Builders of small machine tools, feeders and handling lines need an AC servo motor for one axis. It starts, stops and reverses all shift, carries a pulley or pinion on its shaft, and must know its position after a power cut without a homing run. Machines already have the amplifier, cable sets and bolt pattern, so the motor has to fit these. The amplifier provides the emergency stop. No axis needs a holding brake.

We make drive components on our own lines and will tool up for this motor. It is a mid-priced product: cost matters, but a failed encoder or leaking seal costs the user more. We and our suppliers cover casting, forging, extrusion, sheet metal, machining, grinding, plastics, rubber, winding, potting, electronics, coating and printing.

| Need | Target or limit |
|---|---|
| Continuous output | 1 kW: 3.18 N m at 3,000 r/min |
| Peak torque, top speed | 7.95 N m, 4,500 r/min |
| Amplifier | 200 V, three-phase; 6.1 A continuous, 18 A peak; 5 V and battery for the encoder |
| Position | Absolute, 17 bits a turn; turns counted with power off |
| Shaft load | 686 N radial at mid-key with 196 N axial; bearing life 30,000 h at 3,000 r/min |
| Rotor inertia | 2 kg cm² at most |
| Mounting | 100 mm square, pilot 95 h7 × 3, four 9 mm holes on 115 |
| Shaft end | 24 h6, ending 45 mm from the mounting face; key 8 × 7 × 32, centred 26 mm from it |
| Cable plugs | MS 22-23 power, MS 20-29 encoder |
| Room | 165 mm behind the face, 110 mm above the axis, plugs off |
| Mass | 4.5 kg at most |
| Surroundings | IP65, oil mist, 40 °C air; bolted to an iron plate of 400 × 400 × 20 mm or more |
| Volume | 12,000 a year |

**Design reasoning**

**What the shaft and amplifier ask**

Rated power is 3.18 N m × 314 rad/s = 1.0 kW. The current is fixed at 6.1 A, so the magnets and turns must supply the torque, while the back EMF at 4,500 r/min stays below 200 V. The radial load acts 26 mm in front of the mounting face and sizes the front bearing. Length and inertia pull the rotor in opposite directions.

**A rotor between two limits**

Torque goes with diameter squared times length. The rotor is 44.4 mm over its magnets, with 42 mm of iron. A 36 mm rotor needs 42 × (44.4/36)² = 64 mm of iron, which makes the motor about 169 mm long. A 50 mm rotor needs only 33 mm, but total inertia rises from about 1.8 to 2.1 kg cm². Ferrite magnets give less than half the flux, so the iron would pass 84 mm and the motor 189 mm. The magnets are therefore NdFeB.

There are eight poles and twelve teeth, with one coil on each tooth. A distributed winding stands some 20 mm out at each end, against 7 mm for these bobbins; the extra 26 mm would make 173 mm.

Each phase has four coils in series, each of 47 turns of 0.90 mm wire. With about 0.87 T in the gap, flux linkage is 0.0668 Wb, and torque is 1.5 × 4 × 0.0668 × 6.1 × √2 = 3.46 N m. With 45 turns of 0.95 mm, which also take more room in the slot, drag would leave 3.13 N m at the shaft, about 2% too little. At 4,500 r/min the back EMF is 0.0668 × 1,885 / √2 × √3 = 154 V between lines, which leaves about 46 V for resistance and inductance.

Cogging repeats every 360/24 = 15°. The magnets lie in two rows offset by 7.5°, so its main component cancels. Each weighs 6.6 g and pulls outward with 0.0066 × 471² × 0.0204 = 30 N at top speed. Glue holds it, and a glass band backs the glue. The band runs 0.5 mm from the stator.

**Iron by the million**

Each stator takes 12 × 84 sheets, or 12.1 million a year. A progressive die stamps single teeth in M400-50A steel and interlocks them into packs. An open tooth can be wound directly, and tongues then join the twelve into a ring. The rotor has its own die. Its second pack is turned over about its key, which gives the row offset from one sheet shape.

**A body that leaves the mounting screws free**

The M8 screws lie 57.5 mm from the axis, and their 16.5 mm spot faces reach in to 49.25 mm. A round housing inside that line leaves only 4.25 mm round the 90 mm bore, too little for an M4 tie bolt's hole. The frame is therefore nearly square, 99 mm across, with recessed corners. It keeps 3.8 mm of wall between the 90 mm bore and the recesses.

The frame is extruded in 6063-T6 and clamped between two A380 die castings by four M4 × 90 bolts. One deep cast housing would need draft along the stator's seat; an extrusion has none, and brings its bolt holes with it. These are 4.8 mm wide because the bore is machined afterwards and may shift against them.

The hot frame goes over the stator with 0.1 mm of shrink. A 3 mm pin holds the torque if heat eases that grip: 7.95 / 0.0436 = 182 N, or 26 MPa in shear.

**Bearings and thrust**

The bearing centres are 82.5 mm apart. The front one carries 686 × 123 / 82.5 = 1,023 N and the rear one 337 N. A 6206, with a catalogue rating of 19.5 kN, lasts (19,500/1,023)³ million turns, or 38,000 h at 3,000 r/min, while the thrust points rearward. Forward thrust adds to the 70 N preload below: the equivalent load is then about 0.56 × 1,023 + 2.0 × 266 = 1,105 N, and the life about 30,000 h. A steel retainer clamps its outer ring, so it takes thrust both ways.

The rear 6203 slides as the shaft and frame grow, under a 70 N wave washer. At 40 mm outside it passes through the 46 mm stator bore, so the rotor is built complete before the stator goes on.

The shaft is turned C45. Its highest bending stress, about 15 MPa, is where the 25 mm core seat meets the collar. The sharp corner there may quadruple it; C45 bears some 200 MPa in rotating bending.

**Reading the angle apart from shaft run-out**

A glass disc straight on the motor shaft is cheaper. But its tracks run at 17.5 mm radius, where 0.05 mm of run-out reads as 10 minutes of arc. The encoder therefore has two small bearings of its own, and a stamped spring tether lets its body follow the run-out without turning.

The disc is centred within 0.003 mm of these bearings, or 0.6 minutes. Its finest track has 1,024 lines, so 17 bits ask for 128 steps per line. A magnet on the hub counts turns on the battery.

The hub sits on a 1:10 taper. Drawn up with 3 kN it holds about 9 N m, and an M6 screw jacks it off.

**Keeping oil out and earth in**

A lip seal faces the driven machine, with its spring outward. O-rings lie in both frame joints, both faces of the encoder plate and under the power receptacle; gaskets seal the power box and encoder receptacle. The power box, frame and power receptacle meet on bare metal around their seals, which earths them and limits the squeeze.

The power box and encoder plate are die-cast. The encoder cover is moulded in PBT-GF30, whose wall, connector well and insert holes come from one tool. The M4 screws that hold it bear on the metal plate, so the plastic doesn't carry their clamp force.

**Leads**

A ring board on the coil ends links the coils. Three AWG18 leads leave it through a chamfered 21 × 9 mm window. The earth lead is screwed to the frame inside the box. Seven encoder wires end in a plug on the encoder board, so the cover comes off without soldering. Push-on caps protect both receptacles until the cables are fitted.

**Assembly and service**

The finished rotor goes into the flange. The retainer's 55 mm bore passes over the 45 mm rotor, and its screw heads stay 0.6 mm from the potted coils. The stator follows on a guide, then the rear bracket, tie bolts, power box, encoder and cover. The oil seal and key follow, before the labels and caps. The key is squeezed in, never struck, because the glass disc is already fitted.

In service, four screws free the cover. One hub screw and two tether screws free the encoder, whose zero must then be rewritten. The oil seal changes from the front, once the key is out.

**Check against the brief**

- Continuous torque at 6.1 A: to be tested. Drag takes an estimated 0.18 N m, leaving 3.46 − 0.18 = 3.28 N m; the full 3.18 needs 5.93 A. A margin of 3% must still be measured on a hot motor.
- Peak torque: to be tested; estimated at 8.5 N m or more with 18 A.
- Top speed: to be tested; estimated to need about 178 V.
- Position: to be tested. Disc centring error of 0.6 minutes exceeds the 0.16 minute step, so accuracy is coarser than resolution. The turn count depends on the battery.
- Shaft load and life: to be tested; estimated at 38,000 h with rearward thrust, but only about 30,000 h with forward thrust, which leaves no margin. Grease life in the motor's heat must still be worked out, and a higher-rated 6206 chosen.
- Inertia: met by calculation: iron 0.47, magnets and band 0.48, shaft 0.58 and the rest 0.29 make 1.8 of the 2 kg cm² allowed.
- Mounting, shaft end and plugs: met, with a 100 mm square, pilot 95 h7 × 3, four 9 mm holes on 115; shaft 24 h6 to 45 mm, key 8 × 7 × 32 at 26 mm; MS 22-23 and 20-29. The amplifier's pinout and encoder protocol must still be had from the buyer.
- Room: met, 147.2 of 165 mm behind the face with labels and 97.2 of 110 mm above the axis with the cap on.
- Mass: met, 3.9 of 4.5 kg.
- IP65: to be tested. At 7 m/s the lip needs a track of about 55 HRC; that hardening isn't in the model yet.
- 40 °C air: to be tested. Copper loses 3 × 5.93² × 0.815 = 86 W and drag 0.18 × 314 = 57 W. The winding is estimated at 119 °C, against 155 °C for class F, and the encoder board at 98 °C, for which its parts must be chosen.
- Volume: not shown. The dies and moulds suit 12,000 a year, but line hours must be worked out.
- Price: not costed; due before tooling.

Three more weak spots stay open. A smaller mounting plate means a lower permitted load, not yet calculated. The winding has no temperature sensor, so the amplifier must limit overload; the buyer has yet to confirm that it does. Only 1.6 mm of frame wall separates each tie-bolt hole from the nearest groove, which the extruder must agree to hold.

design.py (build123d, millimetres) builds the pieces and their assembly, and ends with product, the parts list, where each made piece names the folder of its shop programs. Its other words: bodies: what moves as one, the first standing still; joins: how the copies of a body hold; joints: a tree, each at 0 in the pose drawn; after: joints that move first; flexible: thin and springy; order: each copy with the way it comes from, and how far; show: about six seconds of the product at work; stands: false if it is held, hung or bolted down; mounted: what a wall, door or bench holds; yearly: how many are made in a year; spec: the ratings, loads, sizes and flows of such a product; drives: what moves each axis; tools: tool points with their payload; harnesses: wires and cables with their ends, holds and runs, cut to length. Part 1 of 2:

FILE: design.py
"""AC servo motor: 100 mm flange, 1 kW, 3.18 N m at 3000 r/min, 12 slots, 8 poles, absolute encoder, no brake."""

import math
from functools import cache

from build123d import *


# A name that ends in _AT is a station: millimetres behind the mounting face.
# Pieces on the axis are built with z toward the rear, y up and x toward the nameplate.

# General
DRAFT = 1  # outside of castings and mouldings
CORE_DRAFT = 3  # inside of castings
FINE_DRAFT = 0.5  # thin mouldings
STOCK = 0.5  # machining stock on castings
CORED_LEAD = (1.25, 1.55, 6)  # cast start of an M4 hole: radii and depth
LEAD_IN = 0.5
FILLET = 1.5
BLEND = 1  # outside edges of castings and mouldings
PITCH = {2: 0.4, 3: 0.5, 4: 0.7, 5: 0.8, 6: 1}
CLEAR = {2: 2.2, 3: 3.4, 4: 4.5}
SOCKET_HEAD = {3: (5.5, 2.5), 4: (7, 3)}  # ISO 4762: head, key
PAN_HEAD = {2: (4, 1.6), 3: (5.6, 2.4), 4: (8, 3.1)}  # ISO 7045: head, height
BUTTON_HEAD = (7.6, 2.2, 2.5)  # ISO 7380 M4: head, height, key
LOCK_WASHER = {3: (5.6, 1), 4: (7, 1.2)}  # DIN 7980: outside, thickness
WASHER = (3.2, 7, 0.5)  # ISO 7089 M3

# Front flange: IEC 60072 FF115
FLANGE, FLANGE_T, FLANGE_CORNER_D = 100, 10, 135
MOUNT_PCD, MOUNT_HOLE = 115, 9
MOUNT_SPOT_D = 16.5  # spot face for an ISO 7089 M8 washer, flush with the plate
FLANGE_BREAK = 0.4  # chamfer round the mounting face and at both mouths of its holes
PILOT_D, PILOT_H, PILOT_PLAY = 95, 3, 0.02  # h7
POCKETS, POCKET_R, POCKET_DEPTH, RIB = 8, (27, 45), 5, 4
FRONT_HUB_D, HUB_RIB, RIB_CORE_PCD = 71, 7, 82  # the four ribs round the hub take the retainer's screws
SEAL = (30, 45, 7)  # shaft, bore, width; its spring faces the driven machine, whose oil it keeps out
SEAL_TRACK_D = SEAL[0] - 0.2  # the front bearing passes it without touching
SEAL_LIP_D = 42  # the wall behind the seal

# Frame
FRAME_AT, BRACKET_AT = 19, 94.5
FRAME_L = BRACKET_AT - FRAME_AT
FRAME, CROWN_R = 99, 135
RECESS, RECESS_R = 32, 8.5  # the corners make room for the mounting bolts
BODY_REACH = math.ceil(math.hypot(FLANGE / 2, RECESS)) + 1  # a radius that clears the section
GROOVE_W, GROOVE_DEPTH = 2, 1.5
SIDE_GROOVES, TOP_GROOVES = (20, 24.5, 29), (23, 27.5)
BORE = 90
STATOR_STOP_D, REGISTER_L = 88, 6  # the stator stands on a land of the extruded bore, behind the flange's register
BOLT_PITCH, BOLT_L, BOLT_THREAD = (53, 88), 90, 9.5
BOLT_WAY_D = 4.8  # ISO 273 coarse: these holes are extruded, and the registers are bored afterwards
BOLT_CORE_D, PIN_CORE_D = 4.4, 4
COLLAR_CORES, CORNER_CORES = ((86, 49), (90, 33), (32, 92), (58, 76.5), (76.5, 58)), (79, 66)  # pitches of the pins that core the flange
SPIGOT_L, SPIGOT_BORE, SPIGOT_PLAY = 4.5, 85, 0.03
O_RING, O_GROOVE_D, O_GROOVE_W, O_GROOVE_LAND = (87, 1.5), 87.7, 2, 1
WINDOW, WINDOW_AT = (21, 9), 84.5  # for the phase leads
EARTH_X, EARTH_AT, EARTH_LUG_T = 7, 50.5, 0.8

# Bearings. They are greased for life, and their seals and shields do not rub: the lip seal keeps the dirt out.
FRONT_BEARING, FRONT_BEARING_AT = (30, 62, 16), 6.5  # 6206, locates the rotor
REAR_BEARING, REAR_BEARING_AT = (17, 40, 12), 91  # 6203, slides, and passes through the stator
ENCODER_BEARING, ENCODER_BEARING_AT = (12, 21, 5), (111.5, 118)  # 6801
SEAT_OVER = 0.01  # k5
BOND_PLAY = 0.02  # the encoder's bearings are bonded under 10 N of preload, so that the disc can't float
RETAINER, RETAINER_PCD, RETAINER_THREAD = (55, 82.5, 2), 72, 9  # bore, outside, thickness
RETAINER_NIP = 0.2  # the 6206 stands so far out of its seat, so that the retainer clamps even the narrowest
CREEP_RING, CREEP_GROOVE_D = (40, 1.5), 42.5  # an O-ring keeps the 6203 from creeping in the hot bracket
SHAFT_CLIP = (28.6, 1.6, 1.5, 3.5, 5, 2, 4.2)  # DIN 471 30 x 1.5: groove, slot, thickness, width, lug, hole, gap
CORE_CLIP = (23.9, 1.3, 1.2, 3, 4.4, 2, 4.2)  # DIN 471 25 x 1.2
HUB_CLIP = (11.5, 1.1, 1, 1.8, 3.3, 1.7, 3.3)  # DIN 471 12 x 1
WAVE_OD, WAVE_ID, WAVE_T, WAVE_HIGH = 39.6, 33.2, 0.5, 1.9  # 3.55 high when free, 70 N as fitted
WAVE_BITE = 0.1  # drawn so far into bearing and bracket, which it presses

# Rear bracket
BRACKET_T, BRACKET_L = 5, 13
OCTAGON, OCTAGON_DIAGONAL = 81, 97.5
BOLT_RELIEF_D = 9.5
BOSS_POCKET = (33, 41.5, 46.5, 9)  # cores the boss on top, under the encoder block: width, from, to, depth
REAR_HUB_D, REAR_HUB_H, BRACKET_FLOOR, BRACKET_ROOM_D, BRACKET_HOLE = 49, 5, 3.5, 75, 21
SEAT_D, SEAT_BORE, SEAT_H, SEAT_PLAY = 68, 64, 3.5, 0.16  # centres the encoder plate
SEAT_LUG_D = 8  # two lugs inside it carry the tether
PLATE_PCD, PLATE_TURN, PLATE_THREAD = 88, 39, 8

# Encoder plate and cover
PLATE_AT, COVER_AT, REAR_AT = BRACKET_AT + BRACKET_L, 113, 147
PLATE_T = COVER_AT - PLATE_AT
COVER_RING, GLAND = (73, 2), 1.5  # an O-ring in each face of the plate, and the depth to which it is squeezed
COVER_GLAND_D = COVER_RING[0] + 2 * COVER_RING[1]
COVER_MOUTH_D, COVER_LIP_D, COVER_LIP_H = 73, 76.7, 1  # centres the cover and presses its O-ring
COVER_PCD, COVER_TURN, COVER_SINK = 85, 54, (6.2, 3)  # screws from the plate into the cover
COVER_L = REAR_AT - COVER_AT
COVER_FLANGE_T, CUP_D, COVER_WALL, NOTCH_W = 7.5, 76.5, 2.5, 10
BLOCK, BLOCK_TOP = 39, 58.5
WELL, WELL_BOSS, WELL_SILL = 33, 8.4, 44  # the way down from the receptacle
WELL_CORES = (15, 15, 23, 23)  # depths to which the block's corners are cored
BLOCK_HOLE_D, BLOCK_HOLE_Y = 3.2, 46.5
INSERT_D, INSERT_L, LONG_INSERT_L = 4, 4, 6  # the long ones take the cable's pull

# Power box and receptacles
POWER_AT, SIGNAL_AT = 71.5, REAR_AT - BLOCK / 2
BOX_Y, BOX_H, BOX_WALL, BOX_HOLE = FRAME / 2, 24.7, 3.6, 32
BOX_PAD, BOX_PAD_H = 40.4, 0.8
BOX_ROWS = ((42, 30.5, 22), (41.5, 29.2, 21.6), (41, 25.5, 21.2))  # foot, middle, top: width, length before and behind the receptacle
BOX_ROOF_ROW, BOX_BOSS = (40.4, 26.5, 21.1), 3.4
# Frame, box and receptacle are screwed together on bare metal, which earths them all; the seals lie in recesses.
BOX_RIM, BOX_RIM_R, GASKET_T, GASKET_GAP = 1.1, 3.2, 2, 1.55  # the rim round the gasket; the gasket as cut, and squeezed
POWER_RING = (34, 2)  # O-ring under the receptacle
POWER_GLAND_D = POWER_RING[0] + 2 * POWER_RING[1]
BOX_PINS, BOX_PIN = ((16.5, 23.5), (-16.5, 23.5)), (3, 10, 0.6)  # ISO 8752; they locate the box and hold it while it is wired
BOX_PIN_DEPTHS = (4.5, 6.5)  # holes in frame and box
MS_GASKET_T, MS_GASKET_GAP = 1, 0.8
POWER_Y, SIGNAL_Y = BOX_Y + BOX_H, BLOCK_TOP + MS_GASKET_GAP
SLEEVE_T, SLEEVE_L = 0.4, 7  # shrunk over the solder cups of the phases
MS_PITCH, MS_BACK, MS_CUP, MS_WELL = 25.4 / 18, 6, 4, 14  # thread; lengths of the back and the solder cups, depth of the mouth
POWER = dict(flange=41, thick=3, holes=31.8, thread=34.9, high=96 - POWER_Y, mouth=31, pin=2.4, rings=((9.5, "EFGABCD", 90), (0, "H", 0)))  # MS3102A22-23P, 1 3/8-18 UNEF
SIGNAL = dict(flange=38, thick=2.2, holes=29.4, thread=31.7, high=80 - SIGNAL_Y, mouth=28, pin=1.6, rings=((9.6, "ABCDEFGHJKLM", 135), (4.2, "NPRST", 90)))  # MS3102A20-29P, 1 1/4-18 UNEF
PHASES = (("U", "A", "red"), ("V", "B", "white"), ("W", "C", "black"))  # net, contact of the receptacle, colour
CAP_H, CAP_T, CAP_RIM, CAP_DRAFT = 14.5, 1.2, 2.8, 0.8
CAP_PLAY = 0.1  # over the thread, so that the skirt can bend between its nubs
CAP_NUBS, CAP_NUB_ARC, CAP_NUB, CAP_NUB_TURNS = 3, 10, 0.3, 7  # they catch so deep in that turn of the thread

# Stator: four coils a phase, in star, 0.59 ohm. Hot, 6.1 A give 3.46 N m in the gap and 18 A at least 8.7; 4500 r/min take 178 V.
SHEET, SHEETS, CORE_AT = 0.5, 84, 35.5
CORE_L = SHEET * SHEETS
INTERLOCK, INTERLOCK_PRESS = (1.5, 0.25), 0.02  # half-sheared pegs, by which the die presses each sheet onto the last
TOOTH_PEGS = ((28, 0), (40, 0))
TEETH, STATOR_BORE, SHRINK = 12, 46, 0.1
TOOTH_W, SHOE_R, YOKE_R, SLOT_MOUTH = 6.5, 24.2, 40, 3
TONGUE_D, TONGUE_R, TONGUE_PLAY = 1.4, 43.2, 0.04  # joins each tooth to the next
STATOR_NOTCH = (3.2, 1.6)  # in the back of each tooth, for the winder's grip and the stator pin
STATOR_PIN, STATOR_PIN_AT, STATOR_PIN_R, STATOR_PIN_PRESS = (3, 6), 74, 43.6, 0.02  # guides the stator in, and holds the torque when the hot frame eases its grip
BOBBIN_WALL, BOBBIN_END, BOBBIN_H, BOBBIN_PLAY, COIL_GAP = 1.05, 1.15, 7, 0.05, 0.8
LINER_T, SKIRT_L = 0.25, 6  # a liner runs the whole length of each slot, and the skirts of the bobbin lap over its ends
BOBBIN_GATE = (2, 0.8)  # the resin closes round its stub
BOBBIN_R = (SHOE_R + BOBBIN_PLAY, YOKE_R - BOBBIN_PLAY)
COIL_R = (BOBBIN_R[0] + BOBBIN_WALL, BOBBIN_R[1] - BOBBIN_WALL)
WIRE, COIL_ENDS = 0.9, (27.5, 36)  # 47 turns; radii of start and finish
BOARD_T = 1.6
RING_ID, RING_OD, RING_HOLE, RING_AT = 49, 82, 1.15, CORE_AT + CORE_L + BOBBIN_H
LEAD_PITCH, LEAD_Y, LEAD_HOLE = 4.5, 35.5, 1.4  # pads of the phase leads
RESIN_COVER, RESIN_REAR_D, RESIN_POCKET = 1.2, 85, (14, 32.5)
TOOTH_ANGLES = [(k + 0.5) * 360 / TEETH for k in range(TEETH)]
STATOR_PIN_TURN = TOOTH_ANGLES[TEETH // 4]

# Rotor
POLES, ROW_OFFSET = 8, 7.5
ROW_TURNS = (-ROW_OFFSET / 2, ROW_OFFSET / 2)
ROTOR_D, MAGNET_T, MAGNET_EDGE, GLUE = 44.4, 3.7, 1.45, 0.03
MAGNET_PLAY = 0.3  # end room at each balance plate, so that the magnets also go onto the shortest pack
MAGNET_L, MAGNET_AT = CORE_L / 2 - MAGNET_PLAY, CORE_AT + MAGNET_PLAY
ROTOR_CORE_D, ROTOR_BORE, ROTOR_PRESS, ROTOR_RIB = ROTOR_D - 2 * MAGNET_T, 25, 0.06, (1, 0.7)
CORE_PRESS = 0.03  # less than the balance plates get, so that the sheets stay elastic
CORE_KEY, CORE_KEYWAY = (3.9, 1), (4, 1.2)  # width and depth; the key lies half the offset off a pole, and the second pack is turned over
ROTOR_PEG_PCD = 31
BAND_T = 0.3
BALANCE_D, BALANCE_T, BALANCE_HOLES, BALANCE_HOLE, BALANCE_PCD = 43, 3, 12, 3.5, 34

# Shaft
SHAFT_D, SHAFT_OUT, SHAFT_STEP = 24, 45, 5  # h6
KEY, KEYWAY_DEPTH, KEY_AT = (8, 7, 32), 4, -26  # DIN 6885 A
KEYWAY_W = KEY[0] - 0.03  # P9
END_THREAD = 22  # M6
CENTRES = {6: 8, 4: 5}  # mouths of the 60 degree centres at the M6 and M4 holes
COLLAR_D, REAR_SHOULDER_D, NECK_D = 36, 22, 14
STUB_D, STUB_AT, STUB_L, STUB_THREAD = 9, 109.3, 9.5, 8  # at the mouth of the encoder's hub
STUB_TAPER, STUB_DRAW = 1 / 10, 1.5  # the taper centres and drives the hub, and runs on so far in front of it
STUB_PRESS = 0.01  # the central screw draws the hub so tight, with 3 kN, and it then holds 9 N m
SHAFT_TURN = 90

# Encoder. Its zero is written into it with the rotor held at a known electrical angle, so the hub may sit at any angle.
TETHER_AT, TETHER_T = BRACKET_AT + BRACKET_L + SEAT_H, 0.5
TETHER_RING, TETHER_FOOT, TETHER_FOOT_D, TETHER_TAB = (33, 62, 50), (29.4, -5.5), 7, 4.6  # ring: bore, over its corners and its flats
LINK_W, LINK_SLOT, INNER_LINK, OUTER_LINK = 1.2, 1, (16, 17), (26.5, 12.5)  # the places where the links meet the ring
BODY_AT = TETHER_AT + TETHER_T
BODY_NOSE_D, BODY_D, BODY_ROOM_D, BODY_SHOULDER_D, BODY_PCD = 29, 52, 43, 19, 25
BODY_CUP_AT, BODY_FLOOR_AT, BOARD_AT, BODY_THREAD = 119, 124.5, 128, 5.5
HUB_FLANGE_D, HUB_BORE_L = 18, 11
HUB_SINK_D, HUB_SCREW_AT, HUB_JACK = 7.5, 124.5, 6  # the screw's head stays under the dust seal; an M6 screw in its place jacks the hub off
DISC, DISC_AT, DISC_PLAY = (13, 39, 1), 125.5, 0.2  # the play lets it be centred on its tracks; these face the detector, 0.6 away
TURN_MAGNET = (DISC[0], HUB_FLANGE_D, 1)  # two poles, by which the turns are counted on the battery
HUB_END_D, HUB_END_AT = DISC[0] - DISC_PLAY, DISC_AT + DISC[2] + TURN_MAGNET[2]
LAMP_R, LAMP_HOLE, LAMP_PITCH, LAMP_LEAD = 17.5, 4.73, 2.54, 3.5  # lamp and detector stand on the middle track
LAMP_CAN, LAMP_FLANGE, LAMP_LENS = (4.7, 4.6), (5.4, 0.3), (4, 1)  # TO-46: across and high
BOARD_D, BOARD_HOLE, BOARD_PCD, BOARD_TURN = 53, 10, 47.5, 90
BOARD_PIN, BOARD_PIN_TURN, BOARD_PIN_PRESS, BOARD_PIN_HOLE = (2, 6), 120, 0.02, 2.05  # two dowels hold the detector over the tracks
DUST_SEAL_D = 14  # shuts the board's hole once the hub is tight
BOARD_SOCKET, LAMP_SOCKET = (16, 0), (0, -22)
ENCODER_WIRES = [  # from pin 1 of the board's socket: net, contact of the receptacle, colour, amps
    ("+5V", "S", "red", 0.15), ("GND", "R", "black", 0.15), ("BAT", "F", "orange", 0.01), ("GND", "G", "brown", 0.01),
    ("SHIELD", "N", "green", 0), ("MRR", "D", "violet", 0.03), ("MR", "C", "blue", 0.03)]

# Labels, left blank: width, height, height of the middle above the axis
LABEL_T, LABEL_R = 0.2, 1
NAMEPLATE, NAMEPLATE_AT = (30, 25), 50
APPROVAL_LABEL, CAUTION_LABEL, SERIES_LABEL = (39, 14, 20), (21, 20, -3), (16, 16, -23.5)

LOW = (Align.CENTER, Align.CENTER, Align.MIN)
HIGH = (Align.CENTER, Align.CENTER, Align.MAX)


def polar(radius, angle):
    return radius * math.cos(math.radians(angle)), radius * math.sin(math.radians(angle))


def circle_of(pcd, count, turn=0):
    return [polar(pcd / 2, turn + k * 360 / count) for k in range(count)]


def corners(across, along):
    return [(a * across / 2, b * along / 2) for a, b in ((1, 1), (-1, 1), (-1, -1), (1, -1))]


def lean(depth, angle=CORE_DRAFT):
    return depth * math.tan(math.radians(angle))


MOUNT_HOLES = circle_of(MOUNT_PCD, 4, 45)
BOLTS = corners(*BOLT_PITCH)
PLATE_SCREWS = circle_of(PLATE_PCD, 4, PLATE_TURN)
COVER_SCREWS = circle_of(COVER_PCD, 4, COVER_TURN)
RETAINER_SCREWS = circle_of(RETAINER_PCD, 4)
ROTOR_PEGS = circle_of(ROTOR_PEG_PCD, 4, 45)
TETHER_SCREWS = [(side * TETHER_FOOT[0], side * TETHER_FOOT[1]) for side in (1, -1)]
BODY_SCREWS = circle_of(BODY_PCD, 2, 90)
BOARD_SCREWS = circle_of(BOARD_PCD, 3, BOARD_TURN)
BOARD_PINS = circle_of(BOARD_PCD, 2, BOARD_PIN_TURN)
POWER_SCREWS = corners(POWER["holes"], POWER["holes"])
SIGNAL_SCREWS = corners(SIGNAL["holes"], SIGNAL["holes"])


def level(z):
    return Plane.XY.offset(z)


def deck(y, z):
    """A level plane above the axis: its z points up, its y toward the shaft end."""
    return Plane(origin=(0, y, z), x_dir=(1, 0, 0), z_dir=(0, 1, 0))


def outline(points, plane=Plane.XZ):
    """A polygon; a third number rounds that corner. On the default plane it is a half section, radius and z."""
    with BuildSketch(plane) as sketch:
        with BuildLine():
            Polyline(*[p[:2] for p in points], close=True)
        make_face()
        for point in points:
            if len(point) > 2:
                fillet(sketch.vertices().sort_by_distance((*point[:2], 0))[0], point[2])
    return sketch.sketch


def drill_depth(size, thread):
    """Length of the tap drill's full diameter for a blind thread."""
    return thread + 2 * PITCH[size]


def tapped_hole(size, thread):
    """A blind tapped hole that runs from z = 0 toward -z."""
    core, depth = (size - PITCH[size]) / 2, drill_depth(size, thread)
    with BuildPart() as hole:
        revolve(outline([(0, 0), (size / 2, 0), (size / 2, -thread), (core, -thread), (core, -depth), (0, -depth - lean(core, 20))]), Axis.Z)
    return hole.part


def ring_pockets(plane, inner, outer, count, rib, turn):
    """Pockets between two circles, parted by radial ribs."""
    with BuildSketch(plane) as pockets:
        Circle(outer)
        Circle(inner, mode=Mode.SUBTRACT)
        with PolarLocations(outer / 2, count, turn):
            Rectangle(outer + rib, rib, mode=Mode.SUBTRACT)
        fillet(pockets.vertices(), 2.2)
    return pockets.sketch


def core_out(sketch, depth, draft=CORE_DRAFT, radius=1):
    """A sketch drawn out along z, with draft and a rounded far edge: the die's cores for pockets, or a cast plate."""
    with BuildPart() as cores:
        extrude(sketch, depth, taper=draft)
        fillet(cores.edges().group_by(Axis.Z)[0 if depth < 0 else -1], radius)
    return cores.part


def crowned(z, wide, high):
    """The body's section before its corners are recessed: flat above and below, crowned at the sides."""
    with BuildSketch(level(z)) as section:
        Rectangle(2 * wide, high)
        for side in (1, -1):
            with Locations((side * (wide / 2 - CROWN_R), 0)):
                add(Face(Wire.make_circle(CROWN_R)), rotation=90, mode=Mode.INTERSECT)
    return section.sketch


def recesses(z, inner):
    with BuildSketch(level(z)) as sketch:
        with Locations(*corners(2 * inner + RECESS, 2 * inner + RECESS)):
            RectangleRounded(RECESS, RECESS, RECESS_R)
    return sketch.sketch


def body_section(z, corner=0.8, inset=0):
    with BuildSketch(level(z)) as section:
        add(crowned(0, FRAME - 2 * inset, FRAME - 2 * inset))
        add(recesses(0, RECESS + inset), mode=Mode.SUBTRACT)
        fillet([v for v in section.vertices() if max(abs(v.X), abs(v.Y)) > RECESS + RECESS_R + 1], corner)
    return section.sketch


def octagon(z, grow=0):
    with BuildSketch(level(z)) as sketch:
        Rectangle(OCTAGON + 2 * grow, OCTAGON + 2 * grow)
        Rectangle(OCTAGON_DIAGONAL + 2 * grow, OCTAGON_DIAGONAL + 2 * grow, rotation=45, mode=Mode.INTERSECT)
        fillet(sketch.vertices(), 2)
    return sketch.sketch


def spigot_line(face, way):
    """A spigot with its O-ring groove, from the joint face to the tip."""
    r, groove, end = (BORE - SPIGOT_PLAY) / 2, O_GROOVE_D / 2, O_GROOVE_LAND + O_GROOVE_W
    steps = [(r, 0), (r, O_GROOVE_LAND), (groove, O_GROOVE_LAND), (groove, end), (r, end), (r, SPIGOT_L - LEAD_IN), (r - LEAD_IN, SPIGOT_L)]
    return [(radius, face + way * z) for radius, z in steps]


# Housing

SEAL_FLOOR_AT = SEAL[2] - PILOT_H
RETAINER_AT = FRONT_BEARING_AT + FRONT_BEARING[2]
FRONT_HUB_AT = RETAINER_AT - RETAINER_NIP
SHOULDER_R, SHOULDER_RELIEF = 27.5, 0.5  # the flange's shoulder touches the outer ring only


def face_cores():
    """Pins in the mounting face: they core the bolts' bosses up to the thread, and the roots of the corners and of the hub's ribs."""
    depth = FRAME_AT - BOLT_THREAD + STOCK
    with BuildPart() as pins:
        with Locations(*[(x, y, -STOCK) for x, y in BOLTS]):
            Cone(BOLT_CORE_D / 2 + lean(depth), BOLT_CORE_D / 2, depth, align=LOW)
        with Locations(*[(x, y, -STOCK) for x, y in corners(*CORNER_CORES) + corners(*CORNER_CORES[::-1])]):
            Cone(PIN_CORE_D / 2, PIN_CORE_D / 2 - lean(POCKET_DEPTH), POCKET_DEPTH + STOCK, align=LOW)
        with PolarLocations(RIB_CORE_PCD / 2, len(RETAINER_SCREWS)):
            Cone(PIN_CORE_D / 2, PIN_CORE_D / 2 - lean(FRAME_AT - RIB), FRAME_AT - RIB, align=LOW)
    return pins.part


def flange_outline(z):
    with BuildSketch(level(z)) as plate:
        Rectangle(FLANGE, FLANGE)
        Circle(FLANGE_CORNER_D / 2, mode=Mode.INTERSECT)
        fillet(plate.vertices(), 2)
    return plate.sketch


@cache
def flange_casting():
    seal, seat, hub, rim, pilot = SEAL[1] / 2 - STOCK, FRONT_BEARING[1] / 2 - STOCK, FRONT_HUB_D / 2, (SPIGOT_BORE - STOCK) / 2, PILOT_D / 2 + STOCK
    front, joint, tip, end = -PILOT_H - STOCK, FRAME_AT + STOCK, FRAME_AT + SPIGOT_L + STOCK, FRONT_HUB_AT + STOCK
    with BuildPart() as casting:
        extrude(crowned(-STOCK, FLANGE - 0.3, FLANGE), joint + STOCK, taper=DRAFT)
        add(core_out(recesses(joint, RECESS), FLANGE_T - joint, radius=FILLET), mode=Mode.SUBTRACT)
        extrude(recesses(-STOCK, RECESS + 2 * FILLET), joint, mode=Mode.SUBTRACT)
        add(core_out(flange_outline(-STOCK), FLANGE_T + STOCK, DRAFT, BLEND))
        revolve(outline([(0, front), (pilot, front), (pilot + lean(PILOT_H), -STOCK), (0, -STOCK)]), Axis.Z)
        revolve(outline([(0, joint), (BORE / 2 + STOCK + lean(SPIGOT_L), joint), (BORE / 2 + STOCK, tip), (rim + 0.1, tip), (rim, end), (0, end)]), Axis.Z)
        add(core_out(ring_pockets(level(front), *POCKET_R, POCKETS, RIB, 180 / POCKETS), POCKET_DEPTH + STOCK, 5, FILLET), mode=Mode.SUBTRACT)
        add(core_out(ring_pockets(level(end), hub - STOCK, rim - 0.1, len(RETAINER_SCREWS), HUB_RIB, 0), FRONT_BEARING_AT - 1.5 - end, 2 * DRAFT), mode=Mode.SUBTRACT)
        lip, floor = SEAL_LIP_D / 2 - STOCK, FRONT_BEARING_AT + STOCK
        revolve(outline([(0, front), (seal + 0.1, front), (seal - 0.2, SEAL_FLOOR_AT - STOCK), (lip + 0.2, SEAL_FLOOR_AT - STOCK), (lip, floor),
                         (seat - 0.3, floor, 1), (seat + 0.25, end), (0, end)]), Axis.Z, mode=Mode.SUBTRACT)
        with Locations(*[(x, y, -STOCK) for x, y in MOUNT_HOLES]):
            Cone(MOUNT_HOLE / 2 - 2 * STOCK, MOUNT_HOLE / 2 - STOCK, FLANGE_T + STOCK, align=LOW, mode=Mode.SUBTRACT)
        add(face_cores(), mode=Mode.SUBTRACT)
        with Locations(*[(x, y, joint) for x, y in BOLTS], *[(x, y, end) for x, y in RETAINER_SCREWS]):
            Cone(*CORED_LEAD, align=HIGH, mode=Mode.SUBTRACT)
        with Locations(*[(x, y, joint) for pitch in COLLAR_CORES for x, y in corners(*pitch)]):
            Cone(PIN_CORE_D / 2 - lean(joint - RIB), PIN_CORE_D / 2, joint - RIB, align=HIGH, mode=Mode.SUBTRACT)
    return casting.part


def make_front_flange():
    seal, seat, pilot, lip = SEAL[1] / 2, FRONT_BEARING[1] / 2, (PILOT_D - PILOT_PLAY) / 2, SEAL_LIP_D / 2
    turned = [(FLANGE, 0), (pilot, 0), (pilot, LEAD_IN - PILOT_H), (pilot - LEAD_IN, -PILOT_H),
              (seal + 0.3, -PILOT_H), (seal, 1 - PILOT_H), (seal, SEAL_FLOOR_AT), (lip, SEAL_FLOOR_AT),
              (lip, FRONT_BEARING_AT - SHOULDER_RELIEF), (SHOULDER_R - SHOULDER_RELIEF, FRONT_BEARING_AT - SHOULDER_RELIEF), (SHOULDER_R, FRONT_BEARING_AT), (seat, FRONT_BEARING_AT),
              (seat, FRONT_HUB_AT - LEAD_IN), (seat + LEAD_IN, FRONT_HUB_AT), (SPIGOT_BORE / 2, FRONT_HUB_AT), (SPIGOT_BORE / 2, FRAME_AT + SPIGOT_L),
              *spigot_line(FRAME_AT, 1)[::-1], (FLANGE, FRAME_AT)]
    with BuildPart() as flange:
        add(flange_casting())
        revolve(outline(turned), Axis.Z, mode=Mode.INTERSECT)
        with Locations(*MOUNT_HOLES):
            Hole(MOUNT_HOLE / 2)
        with Locations(*[(x, y, FLANGE_T) for x, y in MOUNT_HOLES]):
            Cylinder(MOUNT_SPOT_D / 2, FRAME_AT, align=LOW, mode=Mode.SUBTRACT)
        mounting_face = min(flange.faces().filter_by(Plane.XY), key=lambda face: abs(face.center().Z))
        mouths = [edge for edge in flange.edges().filter_by(GeomType.CIRCLE) if math.isclose(edge.radius, MOUNT_HOLE / 2)]
        chamfer([*mounting_face.outer_wire().edges(), *mouths], FLANGE_BREAK)
        with Locations(*BOLTS):
            Hole(4 / 2)
        with Locations(*[(x, y, FRONT_HUB_AT) for x, y in RETAINER_SCREWS]):
            add(tapped_hole(4, RETAINER_THREAD), mode=Mode.SUBTRACT)
    return flange.part


def make_bearing_retainer():
    with BuildPart() as retainer:
        add(ring(*RETAINER))
        with Locations(*RETAINER_SCREWS):
            Hole(CLEAR[4] / 2)
    return retainer.part


def frame_section():
    """The extrusion, with stock in its bore."""
    with BuildSketch() as section:
        add(body_section(0))
        for x in TOP_GROOVES:
            with Locations(*corners(2 * x, FRAME)):
                RectangleRounded(GROOVE_W, 2 * GROOVE_DEPTH, 0.5, mode=Mode.SUBTRACT)
        for y in SIDE_GROOVES:
            with Locations(*corners(FRAME - y * y / CROWN_R, 2 * y)):
                RectangleRounded(2 * GROOVE_DEPTH, GROOVE_W, 0.5, mode=Mode.SUBTRACT)
        Circle(STATOR_STOP_D / 2, mode=Mode.SUBTRACT)
        with Locations(*BOLTS):
            Circle(BOLT_WAY_D / 2, mode=Mode.SUBTRACT)
    return section.sketch


def pin_plane(z):
    """At the stator pin's inner end; its z points outward."""
    return Plane(origin=(*polar(STATOR_PIN_R, STATOR_PIN_TURN), z), z_dir=(*polar(1, STATOR_PIN_TURN), 0))


def make_frame():
    r, land, stop, top = BORE / 2, STATOR_STOP_D / 2 - 1, CORE_AT - FRAME_AT, deck(FRAME / 2, POWER_AT - FRAME_AT)
    with BuildPart() as frame:
        extrude(frame_section(), FRAME_L)
        revolve(outline([(0, 0), (r + LEAD_IN, 0), (r, 1), (r, REGISTER_L), (land, REGISTER_L), (land, stop), (r, stop),
                         (r, FRAME_L - 1), (r + LEAD_IN, FRAME_L), (0, FRAME_L)]), Axis.Z, mode=Mode.SUBTRACT)
        with BuildSketch(top):
            with Locations((0, POWER_AT - WINDOW_AT)):
                SlotOverall(*WINDOW)
            with Locations(*POWER_SCREWS):
                Circle(3 / 2)
            with Locations((EARTH_X, POWER_AT - EARTH_AT)):
                Circle(4 / 2)
        extrude(amount=-FRAME / 4, mode=Mode.SUBTRACT)
        window = max(frame.faces().sort_by_distance(top.origin)[0].inner_wires(), key=lambda wire: wire.length)
        chamfer(window.edges(), LEAD_IN)
        with Locations(top):
            with Locations(*BOX_PINS):
                Cylinder(BOX_PIN[0] / 2, BOX_PIN_DEPTHS[0], align=HIGH, mode=Mode.SUBTRACT)
        with BuildSketch(pin_plane(STATOR_PIN_AT - FRAME_AT)):
            Circle((STATOR_PIN[0] - STATOR_PIN_PRESS) / 2)
        extrude(amount=FRAME / 4, mode=Mode.SUBTRACT)
    return frame.part


WAVE_FLOOR = REAR_BEARING_AT + REAR_BEARING[2] + WAVE_HIGH - BRACKET_AT
REAR_SEAT_D = REAR_BEARING[1] + 0.02  # H7
CREEP_RING_AT = REAR_BEARING_AT + REAR_BEARING[2] / 2
CREEP_GROOVE = [CREEP_RING_AT - BRACKET_AT + side * O_GROOVE_W / 2 for side in (-1, 1)]


def seat_room(z):
    """The room inside the encoder's seat, between the tether's lugs."""
    x, y = TETHER_FOOT
    with BuildSketch(level(z)) as room:
        Circle(SEAT_BORE / 2)
        with PolarLocations(math.hypot(x, y) + SEAT_LUG_D / 2, len(TETHER_SCREWS), math.degrees(math.atan2(y, x))):
            SlotCenterToCenter(SEAT_LUG_D, SEAT_LUG_D, mode=Mode.SUBTRACT)
        fillet(room.vertices().sort_by_distance((0, 0, 0))[-4:], FILLET)
    return room.sketch


@cache
def bracket_casting():
    seat, hub, room, hole = REAR_SEAT_D / 2 - STOCK, REAR_HUB_D / 2, BRACKET_ROOM_D / 2, BRACKET_HOLE / 2
    nose, tip, back, top, floor = -REAR_HUB_H - STOCK, -SPIGOT_L - STOCK, BRACKET_L + STOCK, BRACKET_L + SEAT_H + STOCK, BRACKET_L - BRACKET_FLOOR
    with BuildPart() as casting:
        extrude(octagon(BRACKET_T, 0.3), back - BRACKET_T, taper=2 * DRAFT)
        extrude(octagon(BRACKET_T, 1.3), 1.2, taper=45)
        with BuildSketch(level(back)):
            for x, y in BOLTS:
                with Locations((x + math.copysign(3, x), y + math.copysign(3, y))):
                    RectangleRounded(BOLT_RELIEF_D + 6, BOLT_RELIEF_D + 6, BOLT_RELIEF_D / 2)
        extrude(amount=BRACKET_T - back, taper=2 * DRAFT, mode=Mode.SUBTRACT)
        extrude(octagon(BRACKET_T, 1.3), -BRACKET_T, taper=-2 * DRAFT)
        add(core_out(body_section(-STOCK, FILLET, 0.05), BRACKET_T + STOCK, 2 * DRAFT, BLEND))
        with BuildSketch(level(-STOCK)):
            with Locations((0, FRAME / 2)):
                RectangleRounded(BLOCK + 1.4, FRAME / 4, FILLET)
        extrude(amount=back + STOCK, taper=2 * DRAFT)
        extrude(body_section(-STOCK), back + 2 * STOCK, taper=2 * DRAFT, mode=Mode.INTERSECT)
        revolve(outline([(0, -STOCK), (BORE / 2 + STOCK + lean(SPIGOT_L), -STOCK), (BORE / 2 + STOCK, tip), (hub + 0.1, tip), (hub, nose), (0, nose)]), Axis.Z)
        revolve(outline([(0, back), (SEAT_D / 2 + STOCK + lean(SEAT_H), back), (SEAT_D / 2 + STOCK, top), (0, top)]), Axis.Z)
        revolve(outline([(hub + 0.1, tip), (SPIGOT_BORE / 2, tip), (SPIGOT_BORE / 2 - 0.3, -STOCK), (room, 3, 2), (room - 0.4, floor, FILLET), (hub + 0.8, floor, 1)]), Axis.Z, mode=Mode.SUBTRACT)
        revolve(outline([(0, nose), (seat + 0.25, nose), (seat - 0.3, WAVE_FLOOR - STOCK, 1), (hole, WAVE_FLOOR - STOCK), (hole + 0.3, BRACKET_L), (0, BRACKET_L)]), Axis.Z, mode=Mode.SUBTRACT)
        add(core_out(seat_room(top), BRACKET_L - top, 5), mode=Mode.SUBTRACT)
        with Locations(*[(x, y, back) for x, y in PLATE_SCREWS]):
            Cone(*CORED_LEAD, align=HIGH, mode=Mode.SUBTRACT)
        with Locations(*[(y, x, back) for x, y in PLATE_SCREWS]):
            Cone(PIN_CORE_D / 2 - lean(back - RIB), PIN_CORE_D / 2, back - RIB, align=HIGH, mode=Mode.SUBTRACT)  # these core the octagon's corners
        wide, low, high, deep = BOSS_POCKET
        add(core_out(outline([(wide / 2, low, 2), (wide / 2, high, 2), (-wide / 2, high, 2), (-wide / 2, low, 2)], level(back)), -deep - STOCK), mode=Mode.SUBTRACT)
    return casting.part


def make_rear_bracket():
    seat, pilot, gap, top = REAR_SEAT_D / 2, (SEAT_D - SEAT_PLAY) / 2, (REAR_HUB_D + SPIGOT_BORE) / 4, BRACKET_L + SEAT_H
    turned = [(FRAME, 0), *spigot_line(0, -1), (gap, -SPIGOT_L), (gap, -REAR_HUB_H), (seat + LEAD_IN, -REAR_HUB_H), (seat, LEAD_IN - REAR_HUB_H),
              (seat, CREEP_GROOVE[0]), *[(CREEP_GROOVE_D / 2, z) for z in CREEP_GROOVE], (seat, CREEP_GROOVE[1]), (seat, WAVE_FLOOR),
              (0, WAVE_FLOOR), (0, top), (pilot - LEAD_IN, top), (pilot, top - LEAD_IN), (pilot, BRACKET_L), (FRAME, BRACKET_L)]
    with BuildPart() as bracket:
        add(bracket_casting())
        revolve(outline(turned), Axis.Z, mode=Mode.INTERSECT)
        with Locations(*BOLTS):
            Hole(CLEAR[4] / 2)
        with Locations(*TETHER_SCREWS):
            Hole(3 / 2)
        with Locations(*[(x, y, BRACKET_L) for x, y in PLATE_SCREWS]):
            add(tapped_hole(4, PLATE_THREAD), mode=Mode.SUBTRACT)
    return bracket.part


def box_section(z, row, inset=0, radius=2.5):
    wide, before, behind = row
    with BuildSketch(level(z)) as section:
        with Locations((0, (before - behind) / 2)):
            RectangleRounded(wide - 2 * inset, before + behind - 2 * inset, radius)
    return section.sketch


def box_room(z, row, boss):
    """The room in the power box, between the bosses of its four screws."""
    wide, before, behind = row
    side, inner = wide / 2 - BOX_WALL, POWER["holes"] / 2 - boss
    half = [(inner, BOX_WALL - behind, FILLET), (inner, -inner, 3), (side, -inner, FILLET), (side, inner, FILLET), (inner, inner, 3), (inner, before - BOX_WALL, FILLET)]
    return outline(half + [(-x, y, r) for x, y, r in half[::-1]], level(z))


BOX_SHOULDER = BOX_H - BOX_PAD_H
BOX_ROOF = BOX_H - BOX_WALL - 0.4


def box_core():
    with BuildPart() as core:
        loft([box_room(-STOCK, BOX_ROWS[0], BOX_BOSS), box_room(BOX_ROOF, BOX_ROOF_ROW, BOX_BOSS + lean(BOX_ROOF, 2.2))], ruled=True)
    return core.part


@cache
def box_casting():
    with BuildPart() as casting:
        loft([box_section(z, row) for z, row in zip((-STOCK, BOX_SHOULDER / 2, BOX_SHOULDER), BOX_ROWS)])
        fillet(casting.edges().group_by(Axis.Z)[-1], BLEND)
        with BuildSketch(level(BOX_SHOULDER - BLEND)):
            RectangleRounded(BOX_PAD, BOX_PAD, 4)
        extrude(amount=BLEND + BOX_PAD_H + STOCK, taper=2 * DRAFT)
        add(box_core(), mode=Mode.SUBTRACT)
        with Locations((0, 0, BOX_ROOF)):
            Cone(BOX_HOLE / 2, BOX_HOLE / 2 + 0.35, BOX_H + STOCK - BOX_ROOF, align=LOW, mode=Mode.SUBTRACT)
    return casting.part


def make_power_box():
    with BuildPart() as box:
        add(box_casting())
        Box(FRAME, FRAME, BOX_H, align=LOW, mode=Mode.INTERSECT)
        extrude(box_section(0, BOX_ROWS[0], BOX_RIM, BOX_RIM_R), GASKET_GAP, mode=Mode.SUBTRACT)
        with Locations((0, 0, BOX_H)):
            Cylinder(POWER_GLAND_D / 2, GLAND, align=HIGH, mode=Mode.SUBTRACT)
        with Locations(*POWER_SCREWS):
            Hole(CLEAR[3] / 2)
        with Locations(*BOX_PINS):
            Cylinder(BOX_PIN[0] / 2, BOX_PIN_DEPTHS[1], align=LOW, mode=Mode.SUBTRACT)
    return box.part


def make_box_gasket():
    with BuildPart() as gasket:
        extrude(box_section(0, BOX_ROWS[0], BOX_RIM + 0.1, BOX_RIM_R), GASKET_T)
        extrude(box_room(0, BOX_ROWS[0], BOX_BOSS + 0.5), GASKET_T, mode=Mode.SUBTRACT)
        with Locations(*POWER_SCREWS, *BOX_PINS):
            Hole(CLEAR[3] / 2)
    return gasket.part


@cache
def plate_casting():
    middle, top, bore = PLATE_T / 2, PLATE_T + STOCK, SEAT_D / 2 - STOCK
    with BuildPart() as casting:
        extrude(octagon(middle), middle + STOCK, both=True, taper=CORE_DRAFT)
        revolve(outline([(0, -STOCK), (bore + 0.1, -STOCK), (bore - 0.2, middle), (bore + 0.1, top), (0, top)]), Axis.Z, mode=Mode.SUBTRACT)
    return casting.part


PLATE_FLOOR = PLATE_T - COVER_LIP_H - GLAND


def make_encoder_plate():
    bore, seat = SEAT_D / 2, COVER_GLAND_D / 2
    turned = [(FRAME, 0), (seat, 0), (seat, GLAND), (bore + 0.3, GLAND), (bore, GLAND + 0.3), (bore, PLATE_FLOOR), (seat, PLATE_FLOOR),
              (seat, PLATE_T - 0.3), (seat + 0.3, PLATE_T), (FRAME, PLATE_T)]
    with BuildPart() as plate:
        add(plate_casting())
        revolve(outline(turned), Axis.Z, mode=Mode.INTERSECT)
        with Locations(*PLATE_SCREWS):
            Hole(CLEAR[4] / 2)
        with Locations(*COVER_SCREWS):
            Hole(CLEAR[3] / 2)
            Cylinder(COVER_SINK[0] / 2, COVER_SINK[1], align=LOW, mode=Mode.SUBTRACT)
    return plate.part


def screw_notches(z, width):
    with BuildSketch(level(z)) as notches:
        for k, (x, y) in enumerate(PLATE_SCREWS):
            with Locations(Location((x, y), 45 + 90 * k)):
                with Locations((width / 2, 0)):
                    SlotOverall(2 * width, width)
    return notches.sketch


BLOCK_Z = SIGNAL_AT - COVER_AT
CUP_BORE = CUP_D - 2 * COVER_WALL


def cover_room():
    """What the core forms in the cover: the cup's inside, and holes for the inserts."""
    mouth, bore, floor = COVER_MOUTH_D / 2, CUP_BORE / 2, COVER_L - COVER_WALL
    with BuildPart() as room:
        revolve(outline([(0, -COVER_LIP_H), (mouth, -COVER_LIP_H), (mouth - 0.1, 4), (bore, 6), (bore - lean(floor - 6, DRAFT), floor, 0.4), (0, floor)]), Axis.Z)
        with Locations(*COVER_SCREWS):
            Cylinder(INSERT_D / 2, INSERT_L + 1.2, align=LOW)
        with Locations(*circle_of(OCTAGON + 1, 4, PLATE_TURN - 12), *circle_of(OCTAGON + 1, 4, COVER_TURN + 9)):
            Cone(1.4, 1.2, COVER_FLANGE_T - COVER_WALL, align=LOW)  # these core the flange's corners
    return room.part


def cover_well():
    """What the slide forms in the cover: the well under the receptacle, and holes for the inserts."""
    top, pitch, depth = deck(BLOCK_TOP, BLOCK_Z), SIGNAL["holes"], BLOCK_TOP - CUP_D / 3
    side, boss = WELL / 2, (pitch - WELL_BOSS) / 2
    half = [(boss, -side, 1), (boss, -boss, 4), (side, -boss, 1), (side, boss, 1), (boss, boss, 4), (boss, side, 1)]
    with BuildPart() as well:
        extrude(outline(half + [(-x, y, r) for x, y, r in half[::-1]], top), -depth, taper=DRAFT)
        extrude(outline([(WELL_SILL, -BLOCK), (WELL_SILL, COVER_WALL, 1), (0, COVER_WALL + lean(WELL_SILL, DRAFT)), (0, -BLOCK)], Plane.YZ), BLOCK, both=True, mode=Mode.SUBTRACT)
        with Locations(top):
            with Locations(*SIGNAL_SCREWS):
                Cylinder(INSERT_D / 2, LONG_INSERT_L + 1.2, align=HIGH)
            for (x, y), cored in zip(SIGNAL_SCREWS, WELL_CORES):
                with Locations((x, y)):
                    Cone(1.9 - lean(cored, 0.7), 1.9, cored, align=HIGH)
    return well.part


@cache
def make_encoder_cover():
    front, cup = BLOCK_Z - BLOCK / 2, CUP_D / 2
    with BuildPart() as cover:
        revolve(outline([(0, 0), (cup + lean(COVER_FLANGE_T, DRAFT), 0), (cup - lean(COVER_L - COVER_FLANGE_T, DRAFT), COVER_L), (0, COVER_L)]), Axis.Z)
        half = [(BLOCK / 2 + 0.2 - lean(-front, DRAFT), -front, 1), (BLOCK / 2 + 0.2, 0), (BLOCK / 2 + 0.2 - lean(COVER_L, FINE_DRAFT + 0.1), -COVER_L)]
        extrude(outline(half + [(-p[0], *p[1:]) for p in half[::-1]], deck(0, 0)), BLOCK_TOP, dir=(0, 1, 0))
        fillet([e for e in cover.edges().group_by(Axis.Z)[-1] if e.center().Y < BLOCK_TOP - 1], 1.2)
        under = OCTAGON / 2 + 0.5  # the block reaches forward over the encoder plate
        extrude(outline([(-1, 0), (under, 0), (under + lean(BLOCK, DRAFT), -BLOCK), (-1, -BLOCK)], Plane.YZ), BLOCK, both=True, mode=Mode.SUBTRACT)
        with BuildPart():
            add(core_out(octagon(0, -0.1), COVER_FLANGE_T, DRAFT, BLEND / 2))
            extrude(screw_notches(COVER_FLANGE_T, NOTCH_W), -COVER_FLANGE_T, taper=DRAFT, mode=Mode.SUBTRACT)
        Cone(COVER_LIP_D / 2 - lean(COVER_LIP_H), COVER_LIP_D / 2, COVER_LIP_H, align=HIGH)
        add(cover_room(), mode=Mode.SUBTRACT)
        add(cover_well(), mode=Mode.SUBTRACT)
        with Locations(*[(side * SIGNAL["holes"] / 2, BLOCK_HOLE_Y, COVER_L) for side in (1, -1)]):
            Cone(BLOCK_HOLE_D / 2 - 0.1, BLOCK_HOLE_D / 2, (BLOCK - SIGNAL["holes"]) / 2, align=HIGH, mode=Mode.SUBTRACT)
    return cover.part


def shipping_cap(shell):
    """Its inside top lies on z = 0; short nubs in the skirt snap into the thread."""
    crest, skirt = shell["thread"] / 2, CAP_H - CAP_T
    r, tip, taper, down = crest + CAP_PLAY, crest - CAP_NUB, lean(skirt, CAP_DRAFT), CAP_NUB_TURNS * MS_PITCH - 0.1
    ramp = 0.1 + lean(r + taper - tip, 55)
    with BuildPart() as nub:
        revolve(outline([(r + taper, ramp - down), (tip, 0.1 - down), (tip, -0.1 - down), (r + taper, -ramp - down)]), Axis.Z, CAP_NUB_ARC)
    with BuildPart() as cap:
        revolve(outline([(0, 0), (r, 0), (r + taper, -skirt), (r + CAP_T - taper, -skirt), (r + CAP_T, 0, 0.4), (crest + CAP_RIM, 0, 0.4), (crest + CAP_RIM, CAP_T, 0.4),
                         (1.4, CAP_T), (1, CAP_T - 0.2), (0, CAP_T - 0.2)]), Axis.Z)
        with PolarLocations(0, CAP_NUBS, CAP_NUB_ARC):
            add(nub.part)
    return cap.part


def make_power_cap():
    return shipping_cap(POWER)


def make_encoder_cap():
    return shipping_cap(SIGNAL)


def make_nameplate():
    """It follows the crown of the frame's side; its back touches z = 0, and its length lies along x."""
    sweep = math.degrees(NAMEPLATE[1] / CROWN_R)
    with BuildPart() as plate:
        with BuildSketch(Plane.YZ):
            with Locations((0, -CROWN_R)):
                Circle(CROWN_R + LABEL_T)
                Circle(CROWN_R, mode=Mode.SUBTRACT)
                Polygon((0, 0), polar(2 * CROWN_R, 90 - sweep / 2), polar(2 * CROWN_R, 90 + sweep / 2), align=None, mode=Mode.INTERSECT)
        extrude(amount=NAMEPLATE[0] / 2, both=True)
    return plate.part


def label(size):
    with BuildPart() as sticker:
        with BuildSketch():
            RectangleRounded(*size[:2], LABEL_R)
        extrude(amount=LABEL_T)
    return sticker.part


def make_approval_label():
    return label(APPROVAL_LABEL)


def make_caution_label():
    return label(CAUTION_LABEL)


def make_series_label():
    return label(SERIES_LABEL)


# Stator


def slot_side(radius):
    """Half the width that a tooth's bobbin and coil may take at that distance from the axis."""
    return lean(radius, 180 / TEETH) - COIL_GAP / 2


def stator_slot():
    """The slot on the x axis, with its mouth running on into the bore."""
    half = 180 / TEETH
    beside = lambda along: tuple(Vector(along, -TOOTH_W / 2).rotate(Axis.Z, half))[:2]
    mouth = (SHOE_R - SLOT_MOUTH / 2 * math.sin(math.radians(half))) / math.cos(math.radians(half))
    side = [beside(YOKE_R), beside(SHOE_R), (mouth, SLOT_MOUTH / 2), (STATOR_BORE / 2 - 1, SLOT_MOUTH / 2)]
    return [(YOKE_R / math.cos(math.radians(half)), 0), *side, *[(x, -y) for x, y in side[::-1]]]


@cache
def stator_section():
    """The ring of teeth, closed."""
    with BuildSketch() as section:
        Circle((BORE + SHRINK) / 2)
        Circle(STATOR_BORE / 2, mode=Mode.SUBTRACT)
        with PolarLocations(0, TEETH):
            add(outline(stator_slot(), Plane.XY), mode=Mode.SUBTRACT)
        with PolarLocations(BORE / 2, TEETH, TOOTH_ANGLES[0]):
            Rectangle(2 * STATOR_NOTCH[1], STATOR_NOTCH[0], mode=Mode.SUBTRACT)
    return section.sketch


def tooth_section():
    """One tooth with its share of the yoke, along x."""
    half = TOOTH_ANGLES[0]
    with BuildSketch() as section:
        add(stator_section().face(), rotation=-half)
        Polygon((0, 0), polar(BORE, -half), polar(BORE, half), align=None, mode=Mode.INTERSECT)
        with Locations(polar(TONGUE_R, half)):
            Circle(TONGUE_D / 2)
        with Locations(polar(TONGUE_R, -half)):
            Circle((TONGUE_D + TONGUE_PLAY) / 2, mode=Mode.SUBTRACT)
    return section.sketch


def lamination(section, pegs, last=False):
    """A sheet with pegs above and pits below; the last of a pack is pierced instead, which parts it from the next pack."""
    peg, high = INTERLOCK
    with BuildPart() as sheet:
        extrude(section, SHEET)
        with Locations(*pegs):
            Cylinder((peg - INTERLOCK_PRESS) / 2, SHEET if last else high, align=LOW, mode=Mode.SUBTRACT)
        if not last:
            with Locations(*[(x, y, SHEET) for x, y in pegs]):
                Cylinder(peg / 2, high, align=LOW)
    return sheet.part


def make_stator_lamination():
    return lamination(tooth_section(), TOOTH_PEGS)


def make_stator_end_lamination():
    return lamination(tooth_section(), TOOTH_PEGS, last=True)

def bobbin_cheeks(z):
    with BuildSketch(level(z)) as cheeks:
        for near, far in ((BOBBIN_R[0], COIL_R[0]), (COIL_R[1], BOBBIN_R[1])):
            Polygon((near, -slot_side(near)), (far, -slot_side(far)), (far, slot_side(far)), (near, slot_side(near)), align=None)
    return cheeks.sketch


def slot_lining(z, side, start, end):
    """A channel that follows shoe, tooth and yoke on that side of the tooth, from start to end off the iron."""
    (near, far), (inner, outer) = [(SHOE_R + off, YOKE_R - off) for off in (start, end)]
    edge = lambda radius: (radius, slot_side(radius))
    channel = [(near, TOOTH_W / 2 + start), (far, TOOTH_W / 2 + start), edge(far), edge(outer), (outer, TOOTH_W / 2 + end), (inner, TOOTH_W / 2 + end), edge(inner), edge(near)]
    return outline([(x, side * y) for x, y in channel[::side]], level(z))


def skirt_section(z, side):
    return slot_lining(z, side, BOBBIN_PLAY + LINER_T, BOBBIN_PLAY + BOBBIN_WALL)


def make_slot_liner():
    """About the middle of the core."""
    with BuildPart() as liner:
        extrude(slot_lining(0, 1, 0, LINER_T), CORE_L / 2, both=True)
    return liner.part


def make_bobbin_half():
    """On the tooth along x: the core's end face is z = 0, and the skirts reach down into the slots."""
    (inner, outer), drum = COIL_R, TOOTH_W / 2 + BOBBIN_PLAY + BOBBIN_WALL
    with BuildPart() as bobbin:
        for side in (1, -1):
            extrude(skirt_section(0, side), -SKIRT_L, taper=FINE_DRAFT + 0.02)
        extrude(bobbin_cheeks(0), BOBBIN_H, taper=DRAFT)
        extrude(outline([(-drum, 0), (drum, 0), (drum, BOBBIN_END, BOBBIN_WALL), (-drum, BOBBIN_END, BOBBIN_WALL)], Plane.YZ.offset(inner - 0.5)), outer - inner + 1)
    return bobbin.part


@cache
def coil_envelope():
    """A coil with its window filled, about the middle of the core, and its two ends."""
    drum = TOOTH_W / 2 + BOBBIN_PLAY + BOBBIN_WALL
    with BuildPart() as coil:
        for radius in COIL_R:
            build = slot_side(radius) - drum
            with BuildSketch(Plane.YZ.offset(radius)):
                RectangleRounded(2 * slot_side(radius), CORE_L + 2 * (BOBBIN_END + build), BOBBIN_WALL + build)
        loft(ruled=True)
        with Locations(*[(radius, 0, CORE_L / 2 + BOBBIN_END + 1) for radius in COIL_ENDS]):
            Cylinder(WIRE / 2, BOBBIN_H + BOARD_T - BOBBIN_END - 0.5, align=LOW)
    return coil.part


def make_coil():
    with BuildPart() as coil:
        add(coil_envelope())
        with BuildSketch(Plane.YZ):
            RectangleRounded(TOOTH_W + 2 * (BOBBIN_PLAY + BOBBIN_WALL), CORE_L + 2 * BOBBIN_END, BOBBIN_WALL)
        extrude(amount=BORE, mode=Mode.SUBTRACT)
    return coil.part


LEAD_PADS = [(k * LEAD_PITCH, LEAD_Y) for k in (-1, 0, 1)]


def make_connection_board():
    with BuildPart() as board:
        Cylinder(RING_OD / 2, BOARD_T, align=LOW)
        Hole(RING_ID / 2)
        with Locations(*[polar(radius, angle) for angle in TOOTH_ANGLES for radius in COIL_ENDS]):
            Hole(RING_HOLE / 2)
        with Locations(*LEAD_PADS):
            Hole(LEAD_HOLE / 2)
    return board.part


def make_encapsulation():
    """Resin round the coil ends and the board, through the slots and between coils and liners; about the middle of the core."""
    bore, core, board = STATOR_BORE / 2 + 0.1, CORE_L / 2, CORE_L / 2 + BOBBIN_H
    front, rear = -board - RESIN_COVER, board + BOARD_T + RESIN_COVER
    with BuildPart() as tooth:
        add(coil_envelope())
        extrude(bobbin_cheeks(-board), 2 * board)
        for side in (1, -1):
            extrude(slot_lining(0, side, 0, LINER_T), core, both=True)
            extrude(slot_lining(0, side, LINER_T, BOBBIN_PLAY + BOBBIN_WALL), core - SKIRT_L, both=True, mode=Mode.SUBTRACT)
        with Locations(*[(BOBBIN_R[1], 0, side * core) for side in (1, -1)]):
            Box(1, BOBBIN_GATE[0] + 0.2, 2 * BOBBIN_GATE[1] + 0.2)
    with BuildPart() as resin:
        revolve(outline([(bore, front), (STATOR_STOP_D / 2, front), (STATOR_STOP_D / 2, -core), (BORE / 2, -core), (BORE / 2, core + 2),
                         (RESIN_REAR_D / 2, core + 2), (RESIN_REAR_D / 2, rear, 1), (bore, rear)]), Axis.Z)
        extrude(stator_section(), core, both=True, mode=Mode.SUBTRACT)
        with PolarLocations(0, TEETH, TOOTH_ANGLES[0]):
            add(tooth.part, mode=Mode.SUBTRACT)
        revolve(outline([(RING_ID / 2, board), (RING_OD / 2, board), (RING_OD / 2, board + BOARD_T), (RING_ID / 2, board + BOARD_T)]), Axis.Z, mode=Mode.SUBTRACT)
        with BuildSketch(level(board)):
            with Locations((0, RESIN_POCKET[1] + RESIN_POCKET[0])):
                RectangleRounded(RESIN_POCKET[0], 2 * RESIN_POCKET[0], 2)
        extrude(amount=rear, mode=Mode.SUBTRACT)
        with Locations(pin_plane(STATOR_PIN_AT - CORE_AT - core)):
            Cylinder(STATOR_PIN[0] / 2, STATOR_PIN[1], align=LOW, mode=Mode.SUBTRACT)
    return resin.part


# Rotor

SHAFT_END_AT = STUB_AT + STUB_L
COLLAR_END_AT = CORE_AT - BALANCE_T
CORE_CLIP_AT = CORE_AT + CORE_L + BALANCE_T + SHEET / 2  # the stack is counted to the nearest sheet
CORE_SEAT_END_AT = CORE_CLIP_AT + 4
REAR_SEAT_END_AT = REAR_BEARING_AT + REAR_BEARING[2] + LEAD_IN
SHAFT_CLIP_AT = FRONT_BEARING_AT - SHAFT_CLIP[1]
SEAL_TRACK_END_AT, NECK_END_AT = SHAFT_CLIP_AT - 2.5, STUB_AT - STUB_DRAW
CORE_KEYWAY_AT, CORE_KEYWAY_L = (CORE_AT + CORE_SEAT_END_AT) / 2, CORE_SEAT_END_AT - CORE_AT + CORE_KEYWAY[0] + 1
SHAFT_STEPS = [  # diameter, from, to, lead-in (radial, axial) at the free end
    (SHAFT_D, -SHAFT_OUT, -SHAFT_STEP, (1, 1)),
    (SEAL_TRACK_D, -SHAFT_STEP, SEAL_TRACK_END_AT, (1.1, 2.5)),
    (FRONT_BEARING[0] + SEAT_OVER, SEAL_TRACK_END_AT, RETAINER_AT, (0.1, 0.5)),
    (COLLAR_D, RETAINER_AT, COLLAR_END_AT, (LEAD_IN, LEAD_IN)),
    (ROTOR_BORE + ROTOR_PRESS, COLLAR_END_AT, CORE_SEAT_END_AT, (0.3, 0.8)),
    (REAR_SHOULDER_D, CORE_SEAT_END_AT, REAR_BEARING_AT, (0.3, 0.3)),
    (REAR_BEARING[0] + SEAT_OVER, REAR_BEARING_AT, REAR_SEAT_END_AT, (LEAD_IN, LEAD_IN)),
    (NECK_D, REAR_SEAT_END_AT, NECK_END_AT, (0.3, 0.3)),
]


def on_taper(station, off=0):
    return (STUB_D - STUB_TAPER * (station - STUB_AT)) / 2 + off, station


STUB_LINE = [on_taper(NECK_END_AT), on_taper(SHAFT_END_AT - 0.3), on_taper(SHAFT_END_AT, -0.3)]


def make_shaft():
    with BuildPart() as shaft:
        for d, start, end, (radial, axial) in SHAFT_STEPS:
            side = [(d / 2 - radial, start), (d / 2, start + axial), (d / 2, end)] if start < COLLAR_END_AT else [(d / 2, start), (d / 2, end - axial), (d / 2 - radial, end)]
            revolve(outline([(0, start), *side, (0, end)]), Axis.Z)
        revolve(outline([(0, NECK_END_AT), *STUB_LINE, (0, SHAFT_END_AT)]), Axis.Z)
        for (groove, slot, *_), start in ((SHAFT_CLIP, SHAFT_CLIP_AT), (CORE_CLIP, CORE_CLIP_AT)):
            revolve(outline([(groove / 2, start), (COLLAR_D, start), (COLLAR_D, start + slot), (groove / 2, start + slot)]), Axis.Z, mode=Mode.SUBTRACT)
        with BuildSketch(deck(SHAFT_D / 2 - KEYWAY_DEPTH, KEY_AT)):
            SlotOverall(KEY[2], KEYWAY_W, rotation=90)
        extrude(amount=KEY[1], mode=Mode.SUBTRACT)
        with BuildSketch(deck(ROTOR_BORE / 2 - CORE_KEYWAY[1], CORE_KEYWAY_AT)):
            SlotOverall(CORE_KEYWAY_L, CORE_KEYWAY[0], rotation=90)
        extrude(amount=2 * CORE_KEYWAY[1], mode=Mode.SUBTRACT)
        for end, size, thread in ((Location((0, 0, -SHAFT_OUT), (180, 0, 0)), 6, END_THREAD), (Location((0, 0, SHAFT_END_AT)), 4, STUB_THREAD)):
            with Locations(end):
                add(tapped_hole(size, thread), mode=Mode.SUBTRACT)
                Cone(size / 2, CENTRES[size] / 2, lean((CENTRES[size] - size) / 2, 60), align=HIGH, mode=Mode.SUBTRACT)
    return shaft.part
